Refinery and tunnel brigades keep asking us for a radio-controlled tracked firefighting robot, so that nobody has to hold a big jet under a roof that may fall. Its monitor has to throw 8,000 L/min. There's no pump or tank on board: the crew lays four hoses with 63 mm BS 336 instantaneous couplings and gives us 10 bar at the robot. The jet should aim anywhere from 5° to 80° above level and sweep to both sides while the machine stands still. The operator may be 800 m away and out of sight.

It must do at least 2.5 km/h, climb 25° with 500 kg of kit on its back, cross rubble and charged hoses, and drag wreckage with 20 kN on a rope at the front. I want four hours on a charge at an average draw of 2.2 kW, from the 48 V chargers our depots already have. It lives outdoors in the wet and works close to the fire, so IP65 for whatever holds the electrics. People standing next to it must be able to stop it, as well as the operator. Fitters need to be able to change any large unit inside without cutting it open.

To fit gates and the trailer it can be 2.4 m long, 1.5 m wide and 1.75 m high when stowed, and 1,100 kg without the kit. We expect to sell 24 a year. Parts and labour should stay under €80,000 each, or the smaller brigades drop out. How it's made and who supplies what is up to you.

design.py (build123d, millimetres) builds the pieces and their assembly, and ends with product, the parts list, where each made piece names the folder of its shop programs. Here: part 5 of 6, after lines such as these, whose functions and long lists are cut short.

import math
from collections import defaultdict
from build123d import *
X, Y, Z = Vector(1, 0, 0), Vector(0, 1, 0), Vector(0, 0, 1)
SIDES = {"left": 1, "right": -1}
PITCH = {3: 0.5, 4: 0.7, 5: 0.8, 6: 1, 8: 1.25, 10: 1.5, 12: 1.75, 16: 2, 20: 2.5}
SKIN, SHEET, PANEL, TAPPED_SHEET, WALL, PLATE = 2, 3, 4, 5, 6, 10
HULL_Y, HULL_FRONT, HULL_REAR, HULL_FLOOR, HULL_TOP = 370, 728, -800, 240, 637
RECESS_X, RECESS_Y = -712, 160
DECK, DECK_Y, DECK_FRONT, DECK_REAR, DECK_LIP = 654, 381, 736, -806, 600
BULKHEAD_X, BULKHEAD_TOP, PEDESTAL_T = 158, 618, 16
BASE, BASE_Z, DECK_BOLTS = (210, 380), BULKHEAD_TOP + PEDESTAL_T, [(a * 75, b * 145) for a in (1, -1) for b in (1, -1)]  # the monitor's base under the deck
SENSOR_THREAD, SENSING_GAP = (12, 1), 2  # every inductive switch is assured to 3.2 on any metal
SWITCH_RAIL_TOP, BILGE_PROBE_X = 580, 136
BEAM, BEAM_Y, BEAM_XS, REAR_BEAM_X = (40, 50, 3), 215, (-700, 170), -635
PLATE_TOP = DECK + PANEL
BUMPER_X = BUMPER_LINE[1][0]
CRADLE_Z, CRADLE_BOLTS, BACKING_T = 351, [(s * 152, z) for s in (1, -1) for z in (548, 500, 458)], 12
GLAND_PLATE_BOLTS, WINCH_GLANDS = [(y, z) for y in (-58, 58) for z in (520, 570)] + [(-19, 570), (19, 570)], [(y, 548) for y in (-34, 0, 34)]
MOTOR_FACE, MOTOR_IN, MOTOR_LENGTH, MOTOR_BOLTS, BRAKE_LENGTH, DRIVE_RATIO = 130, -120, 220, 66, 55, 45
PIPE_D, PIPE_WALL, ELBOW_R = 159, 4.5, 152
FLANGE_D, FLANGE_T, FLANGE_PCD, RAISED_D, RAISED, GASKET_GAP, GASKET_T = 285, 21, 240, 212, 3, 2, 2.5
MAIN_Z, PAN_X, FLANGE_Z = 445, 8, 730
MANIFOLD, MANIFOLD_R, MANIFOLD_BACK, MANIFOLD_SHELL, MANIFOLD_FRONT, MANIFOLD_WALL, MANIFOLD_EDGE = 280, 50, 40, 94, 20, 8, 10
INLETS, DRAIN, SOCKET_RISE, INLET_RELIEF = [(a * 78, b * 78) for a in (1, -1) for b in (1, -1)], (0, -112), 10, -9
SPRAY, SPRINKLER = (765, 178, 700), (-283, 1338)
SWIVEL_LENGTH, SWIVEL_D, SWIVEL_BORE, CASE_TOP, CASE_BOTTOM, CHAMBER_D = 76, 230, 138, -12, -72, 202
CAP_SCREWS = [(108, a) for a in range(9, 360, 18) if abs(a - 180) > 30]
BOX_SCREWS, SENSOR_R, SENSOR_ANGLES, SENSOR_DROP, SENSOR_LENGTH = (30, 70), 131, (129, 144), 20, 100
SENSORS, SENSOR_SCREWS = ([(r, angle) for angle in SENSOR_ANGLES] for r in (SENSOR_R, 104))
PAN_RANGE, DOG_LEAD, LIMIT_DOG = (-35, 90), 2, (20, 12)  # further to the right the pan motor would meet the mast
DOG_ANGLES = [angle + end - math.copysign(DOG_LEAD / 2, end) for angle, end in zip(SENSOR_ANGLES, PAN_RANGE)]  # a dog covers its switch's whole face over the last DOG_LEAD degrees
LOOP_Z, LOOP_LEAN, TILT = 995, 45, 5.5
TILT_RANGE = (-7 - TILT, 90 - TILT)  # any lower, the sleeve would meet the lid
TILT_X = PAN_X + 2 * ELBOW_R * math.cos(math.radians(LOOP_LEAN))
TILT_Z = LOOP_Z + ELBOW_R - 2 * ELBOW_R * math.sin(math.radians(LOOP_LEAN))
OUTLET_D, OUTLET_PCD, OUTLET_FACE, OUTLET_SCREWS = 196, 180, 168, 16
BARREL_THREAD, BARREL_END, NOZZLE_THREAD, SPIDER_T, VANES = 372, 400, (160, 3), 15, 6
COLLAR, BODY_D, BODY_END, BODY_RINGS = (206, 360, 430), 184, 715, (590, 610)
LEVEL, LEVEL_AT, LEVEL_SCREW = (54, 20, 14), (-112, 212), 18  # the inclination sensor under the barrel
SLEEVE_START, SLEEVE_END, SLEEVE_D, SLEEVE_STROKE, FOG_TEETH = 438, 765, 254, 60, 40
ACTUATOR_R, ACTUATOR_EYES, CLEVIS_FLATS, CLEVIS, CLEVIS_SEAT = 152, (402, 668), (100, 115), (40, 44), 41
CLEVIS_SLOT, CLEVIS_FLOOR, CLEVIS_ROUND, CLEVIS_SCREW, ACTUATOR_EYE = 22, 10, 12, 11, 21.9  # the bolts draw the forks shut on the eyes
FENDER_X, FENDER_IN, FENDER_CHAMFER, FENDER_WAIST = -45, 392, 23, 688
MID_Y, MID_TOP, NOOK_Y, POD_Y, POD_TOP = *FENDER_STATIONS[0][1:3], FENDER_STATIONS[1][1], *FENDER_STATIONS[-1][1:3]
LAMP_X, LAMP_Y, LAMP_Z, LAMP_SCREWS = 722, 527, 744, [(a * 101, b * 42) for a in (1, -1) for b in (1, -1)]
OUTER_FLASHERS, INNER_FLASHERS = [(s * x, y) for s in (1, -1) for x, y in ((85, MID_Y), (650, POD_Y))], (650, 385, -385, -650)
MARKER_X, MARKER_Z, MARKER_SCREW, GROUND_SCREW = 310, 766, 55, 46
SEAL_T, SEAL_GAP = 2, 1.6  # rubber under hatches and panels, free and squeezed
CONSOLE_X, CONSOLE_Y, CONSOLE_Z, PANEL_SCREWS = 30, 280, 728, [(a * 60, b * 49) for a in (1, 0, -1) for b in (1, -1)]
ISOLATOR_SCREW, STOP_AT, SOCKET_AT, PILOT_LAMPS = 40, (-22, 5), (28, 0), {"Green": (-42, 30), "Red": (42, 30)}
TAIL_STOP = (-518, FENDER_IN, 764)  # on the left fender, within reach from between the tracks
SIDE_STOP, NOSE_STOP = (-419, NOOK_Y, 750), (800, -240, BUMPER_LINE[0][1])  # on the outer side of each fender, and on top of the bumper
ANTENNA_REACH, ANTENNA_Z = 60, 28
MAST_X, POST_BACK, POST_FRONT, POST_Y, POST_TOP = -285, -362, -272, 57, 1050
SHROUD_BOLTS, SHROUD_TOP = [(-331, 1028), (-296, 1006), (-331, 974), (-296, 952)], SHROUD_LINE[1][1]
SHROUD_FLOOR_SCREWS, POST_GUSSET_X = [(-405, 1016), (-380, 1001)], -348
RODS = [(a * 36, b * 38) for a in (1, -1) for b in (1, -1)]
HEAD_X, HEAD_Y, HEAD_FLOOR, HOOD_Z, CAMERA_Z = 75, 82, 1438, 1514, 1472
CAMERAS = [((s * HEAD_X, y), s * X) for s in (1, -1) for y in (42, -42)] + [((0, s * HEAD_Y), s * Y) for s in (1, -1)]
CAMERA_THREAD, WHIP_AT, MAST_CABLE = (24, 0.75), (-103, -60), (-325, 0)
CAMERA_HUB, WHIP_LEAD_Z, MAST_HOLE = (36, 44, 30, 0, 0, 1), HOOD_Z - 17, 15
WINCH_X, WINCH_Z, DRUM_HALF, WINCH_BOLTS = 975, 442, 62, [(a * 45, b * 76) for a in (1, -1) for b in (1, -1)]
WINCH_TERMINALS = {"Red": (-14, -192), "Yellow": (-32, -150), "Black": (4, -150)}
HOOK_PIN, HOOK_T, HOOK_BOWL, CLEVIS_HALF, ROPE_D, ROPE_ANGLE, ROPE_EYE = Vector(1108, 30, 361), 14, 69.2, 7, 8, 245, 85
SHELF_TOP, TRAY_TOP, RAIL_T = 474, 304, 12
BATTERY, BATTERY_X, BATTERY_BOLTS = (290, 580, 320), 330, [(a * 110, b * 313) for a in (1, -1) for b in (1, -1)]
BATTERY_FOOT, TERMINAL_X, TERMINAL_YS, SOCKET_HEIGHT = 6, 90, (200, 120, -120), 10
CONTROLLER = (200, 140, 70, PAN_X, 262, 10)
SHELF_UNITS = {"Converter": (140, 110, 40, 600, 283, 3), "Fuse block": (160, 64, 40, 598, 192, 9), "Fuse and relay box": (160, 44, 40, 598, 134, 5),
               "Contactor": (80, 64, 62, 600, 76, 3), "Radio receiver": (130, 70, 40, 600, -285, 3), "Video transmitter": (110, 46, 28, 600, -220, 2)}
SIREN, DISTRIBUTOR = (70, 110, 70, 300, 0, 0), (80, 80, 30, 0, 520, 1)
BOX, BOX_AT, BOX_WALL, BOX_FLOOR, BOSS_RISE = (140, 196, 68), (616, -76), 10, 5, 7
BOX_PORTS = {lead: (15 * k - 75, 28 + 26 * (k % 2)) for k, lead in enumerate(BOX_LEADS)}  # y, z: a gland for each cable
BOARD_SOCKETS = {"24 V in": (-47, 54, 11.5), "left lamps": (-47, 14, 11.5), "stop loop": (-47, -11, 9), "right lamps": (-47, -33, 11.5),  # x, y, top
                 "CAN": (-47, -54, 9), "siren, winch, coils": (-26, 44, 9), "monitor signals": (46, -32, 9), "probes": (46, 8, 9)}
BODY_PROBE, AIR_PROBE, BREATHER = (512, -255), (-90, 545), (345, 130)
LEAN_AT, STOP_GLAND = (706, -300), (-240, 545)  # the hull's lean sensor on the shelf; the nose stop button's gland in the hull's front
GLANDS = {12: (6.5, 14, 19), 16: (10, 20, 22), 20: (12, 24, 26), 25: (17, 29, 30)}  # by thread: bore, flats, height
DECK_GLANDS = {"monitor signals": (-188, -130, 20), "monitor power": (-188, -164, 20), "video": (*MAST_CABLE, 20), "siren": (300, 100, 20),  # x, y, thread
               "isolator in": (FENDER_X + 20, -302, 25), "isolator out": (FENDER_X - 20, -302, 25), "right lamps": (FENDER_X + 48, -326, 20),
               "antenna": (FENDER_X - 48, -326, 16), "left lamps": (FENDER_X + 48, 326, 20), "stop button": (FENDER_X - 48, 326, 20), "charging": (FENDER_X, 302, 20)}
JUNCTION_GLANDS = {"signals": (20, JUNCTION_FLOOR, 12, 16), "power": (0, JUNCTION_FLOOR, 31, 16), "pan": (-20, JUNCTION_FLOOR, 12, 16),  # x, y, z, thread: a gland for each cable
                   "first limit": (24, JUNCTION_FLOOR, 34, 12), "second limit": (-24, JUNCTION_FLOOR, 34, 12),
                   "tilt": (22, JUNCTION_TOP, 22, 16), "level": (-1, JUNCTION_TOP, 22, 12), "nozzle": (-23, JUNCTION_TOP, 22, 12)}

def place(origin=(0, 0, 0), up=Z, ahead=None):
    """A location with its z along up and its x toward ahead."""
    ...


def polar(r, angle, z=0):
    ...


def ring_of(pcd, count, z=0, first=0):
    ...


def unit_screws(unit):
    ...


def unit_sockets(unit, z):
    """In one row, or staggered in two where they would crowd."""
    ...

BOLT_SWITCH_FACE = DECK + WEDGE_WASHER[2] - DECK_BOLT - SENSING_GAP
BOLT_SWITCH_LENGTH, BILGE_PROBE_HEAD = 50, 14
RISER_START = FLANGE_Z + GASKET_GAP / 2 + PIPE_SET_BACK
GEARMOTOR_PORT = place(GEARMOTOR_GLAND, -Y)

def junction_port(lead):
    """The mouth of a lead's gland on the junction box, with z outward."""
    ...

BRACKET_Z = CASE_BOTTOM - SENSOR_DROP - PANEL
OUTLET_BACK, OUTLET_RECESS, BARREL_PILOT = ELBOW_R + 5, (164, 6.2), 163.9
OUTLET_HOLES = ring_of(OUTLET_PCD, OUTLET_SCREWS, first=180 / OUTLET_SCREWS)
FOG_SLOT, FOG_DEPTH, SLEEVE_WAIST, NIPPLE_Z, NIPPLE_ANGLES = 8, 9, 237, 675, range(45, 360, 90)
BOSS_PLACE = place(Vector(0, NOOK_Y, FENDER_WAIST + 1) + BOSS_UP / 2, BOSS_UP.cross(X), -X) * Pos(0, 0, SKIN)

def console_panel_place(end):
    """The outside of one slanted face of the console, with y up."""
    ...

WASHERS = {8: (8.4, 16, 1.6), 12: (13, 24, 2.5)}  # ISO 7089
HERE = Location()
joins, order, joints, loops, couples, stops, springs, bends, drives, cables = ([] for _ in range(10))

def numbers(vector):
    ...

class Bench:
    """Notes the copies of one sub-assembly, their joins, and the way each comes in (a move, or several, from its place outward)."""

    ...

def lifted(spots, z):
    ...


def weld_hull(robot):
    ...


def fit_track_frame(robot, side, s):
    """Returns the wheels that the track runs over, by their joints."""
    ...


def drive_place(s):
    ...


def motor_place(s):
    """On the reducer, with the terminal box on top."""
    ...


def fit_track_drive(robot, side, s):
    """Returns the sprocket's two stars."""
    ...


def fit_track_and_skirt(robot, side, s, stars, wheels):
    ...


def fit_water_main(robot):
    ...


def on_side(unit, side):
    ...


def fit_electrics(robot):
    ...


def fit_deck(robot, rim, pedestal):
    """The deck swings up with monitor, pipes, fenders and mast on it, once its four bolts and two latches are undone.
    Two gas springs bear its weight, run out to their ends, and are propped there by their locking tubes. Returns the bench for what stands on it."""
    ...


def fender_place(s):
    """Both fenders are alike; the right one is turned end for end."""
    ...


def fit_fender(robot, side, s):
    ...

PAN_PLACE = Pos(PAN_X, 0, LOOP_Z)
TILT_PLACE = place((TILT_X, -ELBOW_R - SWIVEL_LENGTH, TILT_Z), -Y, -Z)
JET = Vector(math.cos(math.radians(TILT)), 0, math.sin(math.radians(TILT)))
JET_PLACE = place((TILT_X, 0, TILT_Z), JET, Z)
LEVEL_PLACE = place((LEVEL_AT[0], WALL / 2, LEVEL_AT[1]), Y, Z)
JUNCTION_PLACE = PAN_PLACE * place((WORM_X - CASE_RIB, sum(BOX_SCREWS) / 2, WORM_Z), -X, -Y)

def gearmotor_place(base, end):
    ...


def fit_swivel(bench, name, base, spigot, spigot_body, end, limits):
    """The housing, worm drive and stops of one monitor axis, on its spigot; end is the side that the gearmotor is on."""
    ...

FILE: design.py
def fit_nozzle(robot):
    nozzle = robot.within(JET_PLACE, "tilt")
    nozzle.put("Outlet seal", Pos(0, 0, OUTLET_FACE - 4.6), 40 * Z)
    nozzle.put("Barrel", HERE, 100 * Z)
    nozzle.screws("Cap screw M6x30", [p + Z * (OUTLET_FACE + 10) for p in OUTLET_HOLES], singly=True, painted=True)
    for p in OUTLET_HOLES:
        nozzle.put("Nut M6, painted", place(p + Z * OUTLET_BACK, -Z, Z.cross(p)), [-10 * Z, 25 * p.normalized()])
    nozzle.put("Level sensor", LEVEL_PLACE, 40 * Y)
    nozzle.screws("Button screw M4x20", [(s * LEVEL_SCREW, 0, LEVEL[2]) for s in (1, -1)], where=LEVEL_PLACE)
    core = Bench("straightener", JET_PLACE * Pos(0, 0, BARREL_END), "tilt")
    spider = core.put("Spider")
    core.put("Vane", [Rot(0, 0, k * 360 / VANES) for k in range(VANES)], -40 * Z, weld=spider)
    core.put("Baffle stem", Pos(0, 0, -BARREL_END), 40 * Z)
    core.screws("Bolt M16x40", [(0, 0, 0)], -Z)
    nozzle.fit(core, 160 * Z)
    nozzle.step([nozzle.copy("Barrel seal", Pos(0, 0, BARREL_THREAD - 2.5))], None, in_place="opened")
    nozzle.put("Nozzle body", HERE, 380 * Z)
    nozzle.put("Baffle", HERE, 80 * Z)
    for z in BODY_RINGS:
        nozzle.step([nozzle.copy("Sleeve seal", Pos(0, 0, z))], None, in_place="opened")
    nozzle.put("Sleeve", HERE, 340 * Z, "sleeve")
    for angle in NIPPLE_ANGLES:
        nozzle.put("Grease nipple", place(polar(SLEEVE_WAIST / 2, angle, NIPPLE_Z), polar(1, angle)), polar(20, angle), "sleeve")
    for piece, body, flat, z in zip(("Rear clevis", "Front clevis"), ("tilt", "sleeve"), CLEVIS_FLATS, ACTUATOR_EYES):
        where = place((flat, 0, z), X, Z)
        nozzle.put(piece, where, 60 * X, body)
        nozzle.screws("Cap screw M6x20", [(s * CLEVIS_SCREW, 0, CLEVIS_FLOOR) for s in (1, -1)], where=where, body=body)
    actuator = nozzle.unit(["Actuator case", "Actuator rod"], Pos(ACTUATOR_R, 0, ACTUATOR_EYES[0]), 80 * X, "sleeve")
    for body, z in zip(("tilt", "sleeve"), ACTUATOR_EYES):
        near, far = (place((ACTUATOR_R, s * CLEVIS[1] / 2, z), s * Y) for s in (1, -1))
        nozzle.put("Washer M8", near, 30 * Y, body)
        nozzle.screws("Bolt M8x55", [(0, 0, WASHERS[8][2])], where=near, body=body)
        nozzle.put("Washer M8", far, -30 * Y, body)
        nozzle.put("Dome nut", far * Pos(0, 0, WASHERS[8][2]), -30 * Y, body)
    robot.joint("sleeve", "tilt", JET_PLACE.position + JET * BODY_END, JET, "slide", range=[0, SLEEVE_STROKE])
    drives.append({"joint": "sleeve", "by": actuator, "rated": 1500, "peak": 2000, "speed": 6, "brake": True})  # it has no brake: the lead screw locks itself

def fit_monitor(robot):
    robot.put("Flange gasket", Pos(PAN_X, 0, FLANGE_Z), 60 * Z)
    foot, flange_top = Bench("monitor foot", body="deck"), FLANGE_Z + GASKET_GAP / 2 + RAISED + FLANGE_T
    flange = foot.put("Monitor flange", Pos(PAN_X, 0, FLANGE_Z + GASKET_GAP / 2))
    riser = foot.put("Riser", Pos(PAN_X, 0, RISER_START), 60 * Z, weld=flange)
    for angle in range(45, 360, 90):
        foot.put("Riser gusset", Pos(PAN_X, 0, flange_top) * Rot(0, 0, angle) * Pos(PIPE_D / 2, 0, 0), polar(60, angle), weld=[flange, riser])
    foot.put("Limit dog", [Pos(PAN_X, 0, flange_top) * Rot(0, 0, a) * Pos(SENSOR_R, 0, 0) for a in DOG_ANGLES], 60 * Z, weld=flange)
    spigot = foot.put("Swivel spigot", PAN_PLACE, 60 * Z, weld=riser)
    robot.fit(foot, 150 * Z)
    bolts = ring_of(FLANGE_PCD, 8, first=22.5)
    robot.screws("Bolt M20x70", [bolt + Vector(PAN_X, 0, flange_top) for bolt in bolts], travel=260)
    for bolt in bolts:
        outward = Vector(-0.4 * bolt.X, bolt.Y) / 2 if abs(bolt.Y) > abs(bolt.X) else 50 * bolt.normalized()  # past the heads of the deck's bolts
        robot.put("Nut M20", place(bolt + Vector(PAN_X, 0, 2 * FLANGE_Z - flange_top), -Z), [-22 * Z, outward, 350 * Z])
    fit_swivel(robot, "pan", PAN_PLACE, spigot, "deck", -1, PAN_RANGE)
    robot.put("Junction box", JUNCTION_PLACE, -40 * X, "pan")
    robot.screws("Button screw M5x12", [(s * (BOX_SCREWS[1] - BOX_SCREWS[0]) / 2, 0, 4) for s in (1, -1)], where=JUNCTION_PLACE, body="pan", travel=55)
    for lead, (*_, d) in JUNCTION_GLANDS.items():
        port = JUNCTION_PLACE * junction_port(lead)
        robot.put(f"Cable gland M{d}", port, 30 * Plane(port).z_dir, "pan")
    aside = polar(80, sum(SENSOR_ANGLES) / 2)
    robot.put("Sensor spacer", [PAN_PLACE * Pos(polar(*p, BRACKET_Z + PANEL)) for p in SENSOR_SCREWS], [-14 * Z, aside], "pan")
    robot.put("Sensor bracket", PAN_PLACE * Pos(0, 0, BRACKET_Z), aside, "pan")
    robot.screws("Button screw M5x35", [polar(*p, BRACKET_Z) for p in SENSOR_SCREWS], -Z, PAN_PLACE, "pan")
    robot.put("Limit sensor", [PAN_PLACE * place(polar(*p, BRACKET_Z), -Z) for p in SENSORS], [-16 * Z, aside], "pan")

    loop, lean = Bench("loop", body="pan"), Vector(math.cos(math.radians(LOOP_LEAN)), 0, -math.sin(math.radians(LOOP_LEAN)))
    crown = Vector(PAN_X, -ELBOW_R, LOOP_Z + ELBOW_R)
    turn = crown - Y * SWIVEL_LENGTH
    cap = loop.put("Swivel cap", PAN_PLACE)
    last = loop.put("Elbow", place(PAN_PLACE.position, Z, -Y), 60 * Z, weld=cap)
    loop.put("Loop gusset", PAN_PLACE * Rot(0, 0, 90), 40 * (Y + Z), weld=[cap, last])
    for piece, where in (("Loop pipe", place(crown, -Y)), ("Elbow", place(turn, -Y, lean)), ("Elbow", place(turn + (lean - Y) * ELBOW_R, lean, Y))):
        last = loop.put(piece, where, 60 * Plane(where).z_dir, weld=last)
    loop.put("Swivel cap", TILT_PLACE, [20 * Y, 150 * X], weld=last)
    robot.fit(loop, 100 * Z)
    robot.screws("Cap screw M6x20", [polar(*p, -2) for p in CAP_SCREWS], where=PAN_PLACE, body="pan", singly=True, painted=True)

    outlet = Bench("outlet", body="tilt")
    spigot = outlet.put("Swivel spigot", TILT_PLACE)
    elbow = outlet.put("Elbow", place((TILT_X, -ELBOW_R, TILT_Z), Y, JET), 60 * Y, weld=spigot)
    outlet.put("Level fin", JET_PLACE, -40 * Z, weld=outlet.put("Outlet flange", JET_PLACE, 60 * JET, weld=elbow))
    fit_swivel(outlet, "tilt", TILT_PLACE, spigot, "tilt", 1, TILT_RANGE)
    robot.fit(outlet, [25 * Y, 500 * X + 100 * Z])
    robot.screws("Cap screw M6x20", [polar(*p, -2) for p in CAP_SCREWS], where=TILT_PLACE, body="pan", singly=True, painted=True)
    fit_nozzle(robot)
    robot.joint("pan", "deck", PAN_PLACE.position, Z, range=list(PAN_RANGE))
    # The stop ends the dip 7 degrees below level, over the lid; beyond 20 degrees of pan the controller keeps the jet 3 degrees above level, over the fenders
    robot.joint("tilt", "pan", JET_PLACE.position, -Y, range=list(TILT_RANGE))


HUB_PLACE = Pos(0, 0, HEAD_FLOOR) * Rot(0, 0, 90)


def fit_mast(robot):
    shroud = Bench("shroud", body="deck")
    front = shroud.put("Shroud front")
    back = shroud.put("Shroud back", HERE, -60 * X, weld=front)
    for s in SIDES.values():
        shroud.put("Shroud side", Pos(0, s * (POST_Y + SHEET / 2), 0), 60 * s * Y, weld=[front, back])
    shroud.put("Shroud floor", HERE, -60 * Z)
    for s in SIDES.values():
        shroud.screws("Button screw M5x10", [(x, s * (POST_Y + SHEET), z) for x, z in SHROUD_FLOOR_SCREWS], s * Y)
    head = Pos(MAST_X, 0, 0)
    shroud.put("Shroud grommet", Pos(*MAST_CABLE, SHROUD_TOP), 30 * Z, snap=front)
    shroud.put("Head rod", [head * Pos(*p, SHROUD_TOP) for p in RODS], 40 * Z)
    shroud.screws("Button screw M5x12", lifted(RODS, SHROUD_TOP - SHEET), -Z, head)
    robot.fit(shroud, 450 * Z)
    for s in SIDES.values():
        robot.screws("Bolt M8x16", [(x, s * (POST_Y + SHEET), z) for x, z in SHROUD_BOLTS], s * Y)
    joins.append([robot.unit(["Sprinkler socket", "Sprinkler"], Pos(SPRINKLER[0], 0, SPRINKLER[1]), 220 * Z)[0], "Mast pipe-1", "crimp"])
    cameras = Bench("cameras", head, "deck")
    box = cameras.put("Camera box")
    cameras.weld_nuts(5, box, [(y, x, HEAD_FLOOR - SKIN) for x, y in unit_screws(CAMERA_HUB)], -Z)
    cameras.put("Camera box grommet", Pos(MAST_CABLE[0] - MAST_X, 0, HEAD_FLOOR), 90 * Z, snap=box)
    cameras.put("Small grommet", place((-HEAD_X - SKIN, WHIP_AT[1], WHIP_LEAD_Z), -X), -20 * X, snap=box)
    cameras.put("Camera hub", HUB_PLACE, 90 * Z)
    cameras.screws("Button screw M5x10", lifted(unit_screws(CAMERA_HUB), 4), where=HUB_PLACE, travel=90)
    for spot, out in CAMERAS:
        cameras.unit(["Camera", "Camera lens"], place(Vector(*spot, CAMERA_Z) + out * SKIN, out), 50 * out)
        cameras.put("Camera nut", place(Vector(*spot, CAMERA_Z), -out), [-22 * out, 70 * Z])
    robot.fit(cameras, 120 * Z)
    robot.put("Standoff", [head * Pos(*p, 0) for p in RODS], 100 * Z)
    hood = Bench("camera hood", head, "deck")
    hood.weld_nuts(5, hood.put("Camera hood"), [(*WHIP_AT, HOOD_Z)], -Z)
    robot.fit(hood, 120 * Z)
    robot.screws("Button screw M5x12", lifted(RODS, HOOD_Z + SKIN), where=head)
    robot.put("Video antenna", head * Pos(*WHIP_AT, HOOD_Z + SKIN), 30 * Z)


def fit_winch(robot):
    winch, centre = Bench("winch"), Pos(WINCH_X, 0, WINCH_Z)
    cradle = winch.put("Winch cradle")
    winch.put("Cradle gusset", [Pos(0, s * 125, 0) for s in SIDES.values()], 60 * (X + Z), weld=cradle)
    robot.fit(winch, 150 * X)
    robot.put("Washer M12", [place((BUMPER_X + WALL, y, z), X) for y, z in CRADLE_BOLTS], 30 * X)
    robot.screws("Bolt M12x25", [(BUMPER_X + WALL + WASHERS[12][2], y, z) for y, z in CRADLE_BOLTS], X)
    parts = [robot.copy("Winch frame", centre), robot.copy("Winch drum", centre * place(up=Y), "winch drum"), robot.copy("Winch tie bar", centre)]
    robot.step(parts, 250 * Z)
    robot.screws("Bolt M10x25", [(WINCH_X + x, y, CRADLE_Z - WALL) for x, y in WINCH_BOLTS], -Z)
    for colour, spot in WINCH_TERMINALS.items():
        robot.put(f"{colour} terminal boot", centre * Pos(*spot, 60), 40 * Z, press=parts[0])
    hook = robot.unit(["Winch hook", "Hook latch"], Pos(HOOK_PIN) * Rot(0, 0, 180), [-17 * X, -70 * Z])[0]  # it is hooked on by hand, and the rope wound snug
    joins.append([hook, cradle, "linked"])
    robot.put("Rope eye", Pos(HOOK_PIN) * Rot(0, 0, ROPE_ANGLE), 80 * X, "rope eye")
    robot.pin(HOOK_PIN, Z)
    robot.joint("rope eye", "hull", HOOK_PIN, Z, slack=True)
    robot.joint("winch drum", "hull", centre.position, Y)
    drives.append({"joint": "winch drum", "by": parts[:2], "rated": 880, "peak": 1000, "speed": 60, "brake": True})


# ---------------------------------------------------------------- cables

BLACK_LEAD, RED_LEAD, ORANGE_LEAD, GREY_LEAD = "black rubber", "#c8281e rubber", "#e06a14 rubber", "#6b6e72 rubber"
LOOM_Z, DECK_LOOM_Z, BIGHT_X = 588, 606, -665  # the looms run over the battery and the bulkheads' shoulders, and under the deck, tied every 200


def sockets_of(unit, z):
    return [spot + Z * SOCKET_HEIGHT for spot in unit_sockets(unit, z)]


def distributor_socket(s):
    return (fender_place(s) * Pos(sockets_of(DISTRIBUTOR, PLATE_TOP + SKIN)[0])).position


def rise(spot, z=LOOM_Z):
    """Out of a socket and straight up to a loom's height."""
    return [spot, Vector(spot.X, spot.Y, z)]


def on_deck(*spots):
    return [("deck", spot) for spot in spots]


def round_hinge(source, y):
    """Aft along the hull in one lane, up in a slack bight by the hinge, and forward under the deck."""
    start, low, high = Vector(source[-1]), 546, DECK - PANEL - 10
    return [*source, (start.X - 30, y, LOOM_Z), (-410, y, LOOM_Z), (-490, y, low), (BIGHT_X, y, low), *on_deck((BIGHT_X, y, high), (-470, y, high))]


def through_deck(source, lane, gland, top):
    """From a source in the hull to a height above one of the deck's glands."""
    x, y, _ = DECK_GLANDS[gland]
    if abs(y) > BEAM_Y:
        run = [(-330, lane, DECK_LOOM_Z), (x - 90, lane, DECK_LOOM_Z), (x, y, DECK_LOOM_Z)]
    elif x > BEAM_XS[1]:
        run = [(BEAM_XS[1] + 40, lane, DECK - PANEL - 10), (x, y + 60, DECK_LOOM_Z), (x, y, DECK_LOOM_Z)]
    else:
        run = [(-400, lane, 570), (x, y - 40, 570), (x, y, 570)]
    return [*round_hinge(source, lane), *on_deck(*run, (x, y, top))]


def lay_hull_cables(robot):
    """Returns the monitor's two looms, as far as the deck."""
    converter, fuse, relay, contactor, receiver, video = (sockets_of(unit, SHELF_TOP) for unit in SHELF_UNITS.values())
    controllers = {}
    for s in SIDES.values():
        bilge, enable, *controllers[s] = sockets_of(on_side(CONTROLLER, s), TRAY_TOP)[::-1]
        robot.lead(4, GREY_LEAD, *rise(Vector(PAN_X + BILGE_PROBE_X, bilge.Y, TRAY_TOP + BILGE_PROBE_HEAD), 420), *rise(bilge, 420)[::-1])
        for k, (x, y) in enumerate(spot for spot in DECK_BOLTS if spot[1] * s > 0):
            robot.lead(4, GREY_LEAD, *rise(Vector(PAN_X + x, y, BOLT_SWITCH_FACE - BOLT_SWITCH_LENGTH), 440 - 16 * k), *rise(enable + X * (3 - 6 * k), 440 - 16 * k)[::-1])
    plus, minus, data = (Vector(BATTERY_X + TERMINAL_X, y, HULL_FLOOR + WALL + RAIL_T + BATTERY[2] + 11) for y in TERMINAL_YS)
    ports = {lead: [Vector(BOX_AT[0] - BOX[0] / 2 + dx, BOX_AT[1] + y, SHELF_TOP + z) for dx in (BOX_WALL + 4, -GLANDS[16][2] - 36)] for lead, (y, z) in BOX_PORTS.items()}
    from_box = lambda lead, z=LOOM_Z: [ports[lead][0], *rise(ports[lead][1], z)]
    link = lambda d, finish, a, b, z: robot.lead(d, finish, *rise(a, z), *rise(b, z)[::-1])
    high = LOOM_Z + 22
    cores = {"CAN": ["receiver"], "stop loop": ["receiver", "stop button", "right lamps"], "probes": ["body probe", "air probe"], "right lamps": ["right lamps"], "monitor signals": ["monitor"],
             "left lamps": ["left lamps"], "siren, winch, coils": ["siren", "winch", "coils"], "24 V in": ["supply"]}
    for name, (x, y, top) in BOARD_SOCKETS.items():
        for lead in cores[name]:
            socket = Vector(BOX_AT[0] + x, BOX_AT[1] + y, SHELF_TOP + BOX_FLOOR + BOSS_RISE + top)
            robot.lead(*((2, GREY_LEAD) if top < 10 else (4, RED_LEAD)), ports[lead][0], *rise(socket, ports[lead][0].Z)[::-1])

    robot.lead(16, RED_LEAD, plus + X * 12, *rise(fuse[0], plus.Z)[::-1])
    isolator = Plane(fender_place(-1) * console_panel_place(1))
    for u, spot, lane, gland in ((1, fuse[1], -302, "isolator in"), (-1, contactor[0], -282, "isolator out")):
        stud = isolator.from_local_coords((-19, 11 * u, -44))
        robot.lead(16, RED_LEAD, *through_deck([*rise(spot, high), (spot.X, lane + 60, high)], lane, gland, stud.Z), *on_deck(stud))
    for spot in PILOT_LAMPS.values():
        tail = [isolator.from_local_coords(p) for p in ((*spot, -14), (0.6 * spot[0], spot[1] + 2, -30), (-10, spot[1], -70))]
        robot.lead(3, BLACK_LEAD, *tail, *rise(distributor_socket(-1), LAMP_Z)[::-1], body="deck")
    link(16, RED_LEAD, contactor[1], fuse[5], high)
    for s, sockets in controllers.items():
        robot.lead(12, RED_LEAD, *rise(fuse[6 + (s < 0)], high), (470, s * 240, high), (sockets[0].X + 60, s * 240, LOOM_Z), *rise(sockets[0], 570)[::-1])
        robot.lead(12, BLACK_LEAD, minus - X * 12, minus - X * 80, (260, s * 215, LOOM_Z), (sockets[1].X + 60, s * 215, LOOM_Z), *rise(sockets[1], 540)[::-1])
        motor = Plane(drive_place(s) * motor_place(s))
        window = lambda y, z: [(PAN_X - BULKHEAD_X + 20, s * y, z)]
        for k in (-1, 0, 1):
            end = motor.from_local_coords((91, 22 * k, 200))
            robot.lead(10, ORANGE_LEAD, *rise(sockets[3 + k], end.Z), *window(abs(end.Y), end.Z), end)
        for k, d, end in ((5, 6, (52, -15, MOTOR_LENGTH + BRAKE_LENGTH)), (6, 7, (0, 0, MOTOR_LENGTH + BRAKE_LENGTH + 24))):
            end = motor.from_local_coords(end)
            robot.lead(d, GREY_LEAD, *rise(sockets[k], end.Z), *window(abs(end.Y), end.Z), end)

    link(8, RED_LEAD, contactor[0] + Y * 5, fuse[3], 585)
    link(8, RED_LEAD, fuse[4], converter[0], 585)
    robot.lead(8, BLACK_LEAD, minus + X * 12, (500, minus.Y, minus.Z), (500, 240, minus.Z), *rise(converter[1], minus.Z)[::-1])
    link(12, BLACK_LEAD, converter[2], relay[4], 575)
    robot.lead(9, BLACK_LEAD, *from_box("supply"), *rise(relay[0])[::-1])
    link(5, BLACK_LEAD, relay[3], video[1], 575)

    robot.lead(7, GREY_LEAD, *from_box("receiver", 560), *rise(receiver[0], 560)[::-1])
    robot.lead(4, GREY_LEAD, *from_box("body probe", 560), *rise(Vector(*BODY_PROBE, SHELF_TOP + 8), 560)[::-1])
    robot.lead(4, GREY_LEAD, *from_box("air probe", 565), (692, AIR_PROBE[0], 565), (692, *AIR_PROBE), (HULL_FRONT - WALL - 8, *AIR_PROBE))
    robot.lead(6, GREY_LEAD, *rise(receiver[1]), (450, -275, LOOM_Z), (BULKHEAD_X - 10, -275, LOOM_Z), *rise(controllers[-1][7])[::-1])
    robot.lead(6, GREY_LEAD, *rise(controllers[1][7]), (300, 275, LOOM_Z), (300, data.Y, data.Z), data - X * 12)
    robot.lead(6, GREY_LEAD, data - Y * 12, (data.X, -300, data.Z + 16), *rise(receiver[1] - Y * 6, data.Z + 16)[::-1])
    robot.lead(4, GREY_LEAD, (LEAN_AT[0], LEAN_AT[1] + LEVEL[0] / 2, SHELF_TOP + 7), (LEAN_AT[0], -250, SHELF_TOP + 7), (690, -250, 535), *rise(receiver[1] + Y * 6, 535)[::-1])
    robot.lead(5, BLACK_LEAD, *rise(receiver[0] + X * 6, STOP_GLAND[1]), *[(x, *STOP_GLAND) for x in (680, HULL_FRONT + 20)],
               *[Vector(NOSE_STOP) - Z * run for run in (82, 36)])

    for side, s in SIDES.items():
        lamps = f"{side} lamps"
        robot.lead(9, BLACK_LEAD, *through_deck(from_box(lamps), s * 317, lamps, CONSOLE_Z), *on_deck(*rise(distributor_socket(s), LAMP_Z)[::-1]))
    panel = Plane(fender_place(1) * console_panel_place(-1))
    for d, source, lane, gland, spot, depth in ((6, from_box("stop button"), 328, "stop button", STOP_AT, 36), (10, rise(fuse[2]), 302, "charging", SOCKET_AT, 22)):
        end = [panel.from_local_coords((*spot, SEAL_GAP + SKIN - depth - run)) for run in (25, 0)]
        robot.lead(d, BLACK_LEAD, *through_deck(source, lane, gland, CONSOLE_Z), *on_deck(*end))
    first = [panel.from_local_coords((STOP_AT[0], STOP_AT[1] + 7, SEAL_GAP + SKIN - 36 - run)) for run in (0, 30)]
    second = [(fender_place(1) * Pos(Vector(TAIL_STOP) + Y * run)).position for run in (76, 36)]
    robot.lead(6, BLACK_LEAD, *first, (first[1].X, second[0].Y, first[1].Z), (first[1].X - 100, second[0].Y, second[0].Z), *second, body="deck")
    x, y, z = SIDE_STOP
    to_side = lambda s, *spots: on_deck(*[(fender_place(s) * Pos(*p)).position for p in (*spots, (x, y - 80, z), (x, y - 36, z))])
    robot.lead(6, BLACK_LEAD, *to_side(1, (TAIL_STOP[0] - 7, TAIL_STOP[1] + 36, TAIL_STOP[2]), (TAIL_STOP[0] - 7, 500, TAIL_STOP[2])))
    # on the right the stop loop comes in two cores of the lamps' cable, and passes straight through the distributor;
    # that button is the first in the loop, next to the supply, so that a short to the lamps' 24 V can bypass it alone
    robot.lead(4, BLACK_LEAD, *on_deck(*rise(distributor_socket(-1), 730)), *to_side(-1, (-60, 430, 708), (x, 430, 708)))
    robot.lead(6, BLACK_LEAD, minus + Y * 12, (minus.X, 160, minus.Z), *rise(fuse[2] - Y * 6, minus.Z)[::-1])
    robot.lead(5, BLACK_LEAD, *from_box("coils", 585), *rise(contactor[2], 585)[::-1])
    link(5, BLACK_LEAD, contactor[2] + Y * 6, relay[2], 570)

    aerial = Plane(fender_place(-1) * place((INNER_FLASHERS[1], FENDER_IN, LAMP_Z), -Y))
    tail = [(0, 0, -50), (0, 0, 14), (0, -26, 34), (0, -26, ANTENNA_REACH), (0, ANTENNA_Z + SHEET - 20, ANTENNA_REACH)]
    robot.lead(5, BLACK_LEAD, *through_deck(rise(receiver[2]), -328, "antenna", 700),
               *on_deck((FENDER_X, -355, 702), (FENDER_X + 12, -442, LAMP_Z), *[aerial.from_local_coords(p) for p in tail]))

    winch_plus, winch_relays, winch_minus = [Vector(HULL_FRONT, *p) for p in WINCH_GLANDS]
    robot.lead(6, BLACK_LEAD, *through_deck(from_box("siren", high), 252, "siren", DECK + 52), *on_deck((SIREN[3], SIREN[1] / 2, DECK + 52)))
    relay_box = lambda gland: [gland - X * 16, gland + X * 70, (WINCH_X - 100, gland.Y, 565), (WINCH_X - 52, gland.Y, 565)]
    robot.lead(6, BLACK_LEAD, *from_box("winch", 570), (660, winch_relays.Y, 570), *relay_box(winch_relays))
    robot.lead(10, RED_LEAD, *rise(fuse[8], 595), (600, 20, 595), (610, winch_plus.Y, 575), *relay_box(winch_plus))
    robot.lead(10, BLACK_LEAD, minus + X * 12, (490, minus.Y, minus.Z), (540, winch_minus.Y, minus.Z), (620, winch_minus.Y, minus.Z), *relay_box(winch_minus))
    for (x, y), z, finish in zip(WINCH_TERMINALS.values(), (588, 560, 560), (RED_LEAD, BLACK_LEAD, BLACK_LEAD)):
        robot.lead(9, finish, (WINCH_X + x, -112, z), (WINCH_X + x, y, z), (WINCH_X + x, y, WINCH_Z + 74))

    robot.lead(8, YELLOW, *through_deck(rise(video[0]), -266, "video", HEAD_FLOOR + 30))
    return [through_deck(from_box("monitor"), -256, "monitor signals", DECK + 70), through_deck([*rise(relay[1], high), (relay[1].X, -190, high)], -245, "monitor power", DECK + 70)]


def lay_fender_cables(robot, s):
    leads, (length, _, _, _, middle, _) = Bench("lamp leads", fender_place(s), "deck"), DISTRIBUTOR
    lamps = [(Vector(x, y, LAMP_Z), Y) for x, y in OUTER_FLASHERS] + [(Vector(x, FENDER_IN, LAMP_Z), -Y) for x in INNER_FLASHERS if (s, x) != (-1, INNER_FLASHERS[1])]
    for end in (1, -1):
        lamps += [(Vector(end * MARKER_X, NOOK_Y, MARKER_Z), Y), (BOSS_PLACE.position + X * end * MARKER_X, Plane(BOSS_PLACE).z_dir),
                  (Vector(end * (LAMP_X + TAPPED_SHEET / 2 - 50), LAMP_Y, LAMP_Z), end * X)]
    for end in (1, -1):
        for k, (spot, out) in enumerate(sorted((lamp for lamp in lamps if lamp[0].X * end > 0), key=lambda lamp: (lamp[1].Y, -abs(lamp[0].X) * lamp[1].Y))):
            start, near = Vector(end * length / 2, middle + 9 * (k - 3), PLATE_TOP + 20), spot - out * 50
            leads.lead(5, BLACK_LEAD, start, (near.X - 90 * out.X, start.Y, start.Z), near, spot)


def lay_monitor_cables(robot, looms):
    def out_of(port, run):
        """From the floor of a gland's hole to a corner so far beyond its mouth."""
        return [(port * Pos(0, 0, z)).position for z in (-10, run)]

    from_box = lambda lead, run: out_of(JUNCTION_PLACE * junction_port(lead), run)
    into_motor = lambda *axis: out_of(gearmotor_place(*axis) * GEARMOTOR_PORT, 56)[::-1]
    on_barrel = lambda *spots: [("tilt", (JET_PLACE * Pos(p)).position) for p in spots]
    for d, loom, lead, shift in zip((8, 10), looms, ("signals", "power"), (Vector(), Vector(-14, -14, 0))):
        slack = [(*loom[-1][1][:2], 800), Vector(-215, -215, 800) + shift, Vector(-120, -250, 800) + shift]
        robot.lead(d, BLACK_LEAD, *loom, *on_deck(*slack), *[("pan", spot) for spot in (Vector(-150, -110, 850) + shift, *from_box(lead, 72)[::-1])])
    robot.lead(7, BLACK_LEAD, *from_box("pan", 92), (-165, -20, 826), (-160, -110, 880), (-140, -300, 865), *into_motor(PAN_PLACE, -1), body="pan")
    for spot, lead, aside in zip(SENSORS, ("first limit", "second limit"), (60, 30)):
        tail, out = (PAN_PLACE * Pos(polar(*spot, BRACKET_Z + PANEL + 6))).position, polar(1, spot[1] + 15)
        robot.lead(4, BLACK_LEAD, tail + out * SENSOR_THREAD[0] / 2, tail + out * aside, tail + out * (aside + 14) - Z * 34, *from_box(lead, 46)[::-1], body="pan")
    robot.lead(7, BLACK_LEAD, *from_box("tilt", 52), (-130, -90, 1045), (-20, -150, 1020), (150, -250, 1060), (330, -250, 1030), (500, -250, 1035),
               (540, -290, 1048), *into_motor(TILT_PLACE, 1), body="pan")
    sensor = [(LEVEL_AT[0], (WALL + LEVEL[2]) / 2, LEVEL_AT[1] - LEVEL[0] / 2 - run) for run in (50, 0)]
    robot.lead(5, BLACK_LEAD, *from_box("level", 66), (-130, -100, 1060), (-20, -160, 1010), (150, -262, 1040), (325, -250, 1025), (362, -220, 930),
               *on_barrel((-105, 140, 110), *sensor), body="pan")
    robot.lead(6, BLACK_LEAD, *from_box("nozzle", 48), (-90, 100, 1030), (20, 112, 1062), (134, 112, 1048), (239, 115, 996),
               *on_barrel((45, -115, 110), (70, -105, 215), (120, -80, 330), (158, -62, 450), (158, -23, 450)), body="pan")


def lay_camera_cables():
    leads, (_, width, height, *_) = Bench("camera leads", Pos(MAST_X, 0, 0), "deck"), CAMERA_HUB
    hub, trunk = sockets_of(CAMERA_HUB, HEAD_FLOOR)[0], Vector(MAST_CABLE[0] - MAST_X, 0, HEAD_FLOOR + 30)
    leads.lead(3, BLACK_LEAD, *rise(trunk, hub.Z + 14), *rise(hub, hub.Z + 14)[::-1])
    for spot, out in CAMERAS:
        back = Vector(*spot, CAMERA_Z) - out * 20
        side = Vector(out.X * width / 2, math.copysign(12, back.Y), HEAD_FLOOR + height - 8) if out.X else Vector(0, out.Y * CAMERA_HUB[0] / 2, HEAD_FLOOR + height - 8)
        leads.lead(2.5, BLACK_LEAD, side, side + out * (10 if out.Y else 22), back - out * (10 if out.Y else 9), back)
    x, y = WHIP_AT
    leads.lead(2.5, BLACK_LEAD, *rise(hub - Y * 6, WHIP_LEAD_Z), (-15, y, WHIP_LEAD_Z), (x, y, WHIP_LEAD_Z), (x, y, HOOD_Z + SKIN - 6))


def lay_cables(robot):
    lay_camera_cables()
    lay_monitor_cables(robot, lay_hull_cables(robot))
    for s in SIDES.values():
        lay_fender_cables(robot, s)
    ferrule = [("rope eye", HOOK_PIN + polar(ROPE_EYE + run, ROPE_ANGLE)) for run in (12, 0)]
    robot.lead(ROPE_D, "zinc steel", (WINCH_X + 5, -50, WINCH_Z - 61), (1035, -56, 368), *ferrule)  # it leaves the drum at the bottom, near the cradle's floor
    face = RECESS_X - MANIFOLD_BACK - MANIFOLD_SHELL - MANIFOLD_FRONT
    for y, z in INLETS:
        tab = Vector(face - SOCKET_RISE - 61, y, MAIN_Z + z)
        robot.lead(3, STAINLESS, tab - X * 6, (tab.X - 18, 0.4 * y, tab.Z - (60 if z > 0 else 0)), (face - 40, 0.2 * y, MAIN_Z - 45), (face - 20, math.copysign(4, y), MAIN_Z - 3))
    drain = Vector(face - 116, -DRAIN[0], MAIN_Z + DRAIN[1])
    robot.lead(3, STAINLESS, drain + Vector(8, 21, 0), drain + Vector(20, 30, -40), drain + Vector(70, 24, -36), drain + Vector(84, 22, 0))


def build_robot():
    # Each face that is bolted to hull or deck or stands on it, and each bolt through them, is bedded in sealant; pipe and nozzle threads have thread sealant
    # Worm chambers, sleeve, O-rings and sliders take a waterproof calcium sulphonate grease, NLGI 2, which the NBR of every ring and lip seal bears
    robot = Bench("robot")
    rim = weld_hull(robot)
    for side, s in SIDES.items():
        wheels = fit_track_frame(robot, side, s)
        fit_track_and_skirt(robot, side, s, fit_track_drive(robot, side, s), wheels)
    pedestal = fit_water_main(robot)
    fit_electrics(robot)
    deck = fit_deck(robot, rim, pedestal)
    for side, s in SIDES.items():
        fit_fender(deck, side, s)
    fit_monitor(deck)
    fit_mast(deck)
    fit_winch(robot)
    lay_cables(robot)
    order.extend(robot.steps)
    moved = ["hull"]
    for name in moved:
        moved += [joint["moves"] for joint in joints if joint["on"] == name]
    joints.sort(key=lambda joint: moved.index(joint["moves"]))
    return robot


# ---------------------------------------------------------------- parts list

YELLOW, RED, BLACK, STAINLESS = "#ecec2f paint", "#c5161d paint", "#1b1b1d paint", "stainless steel"
STEEL, STRONG, TOUGH, WET, ALLOY = "mild steel S235", "structural steel S355", "alloy steel 42CrMo4", "stainless steel 316", "aluminium 6061-T6"


def made(material, finish, *names, **more):
    return {name: {"folder": name.lower().replace(" ", "_"), "material": material, "finish": finish, **more} for name in names}


def bought(name, material, finish, grams=None, *threads):
    return {"bought": name, "material": material, "finish": finish, **({"grams": grams} if grams else {}), **({"threads": list(threads)} if threads else {})}


def thread(male, size, start, end):
    d, pitch = size if isinstance(size, tuple) else (size, PITCH[size])
    return {"male": male, "d": d, "pitch": pitch, "from": numbers(Vector(start)), "to": numbers(Vector(end))}


def on_axis(male, size, z0, z1):
    return thread(male, size, (0, 0, z0), (0, 0, z1))


def tapped(d, spots, out, depth):
    return [thread(False, d, spot, Vector(spot) - out * depth) for spot in spots]


def held_to(face, *seats, shoulders=()):
    """Seats in close bands, as (band, diameter, z) or (band, point). The first is square to the face that the piece bears on, and the others run true to it."""
    first, *others = [{"at": [0, seat[0] / 2, seat[1]] if seat[1:] else list(seat[0]), "size": size} for size, *seat in seats]
    features = [first | {"ra": 0.8}, *[seat | {"position": 0.05, "ra": 1.6} for seat in others], *[{"at": list(spot), "place": 0.05} for spot in shoulders]]
    return {"general": "ISO 2768-mK", "datums": [list(face), first["at"]], "features": features}
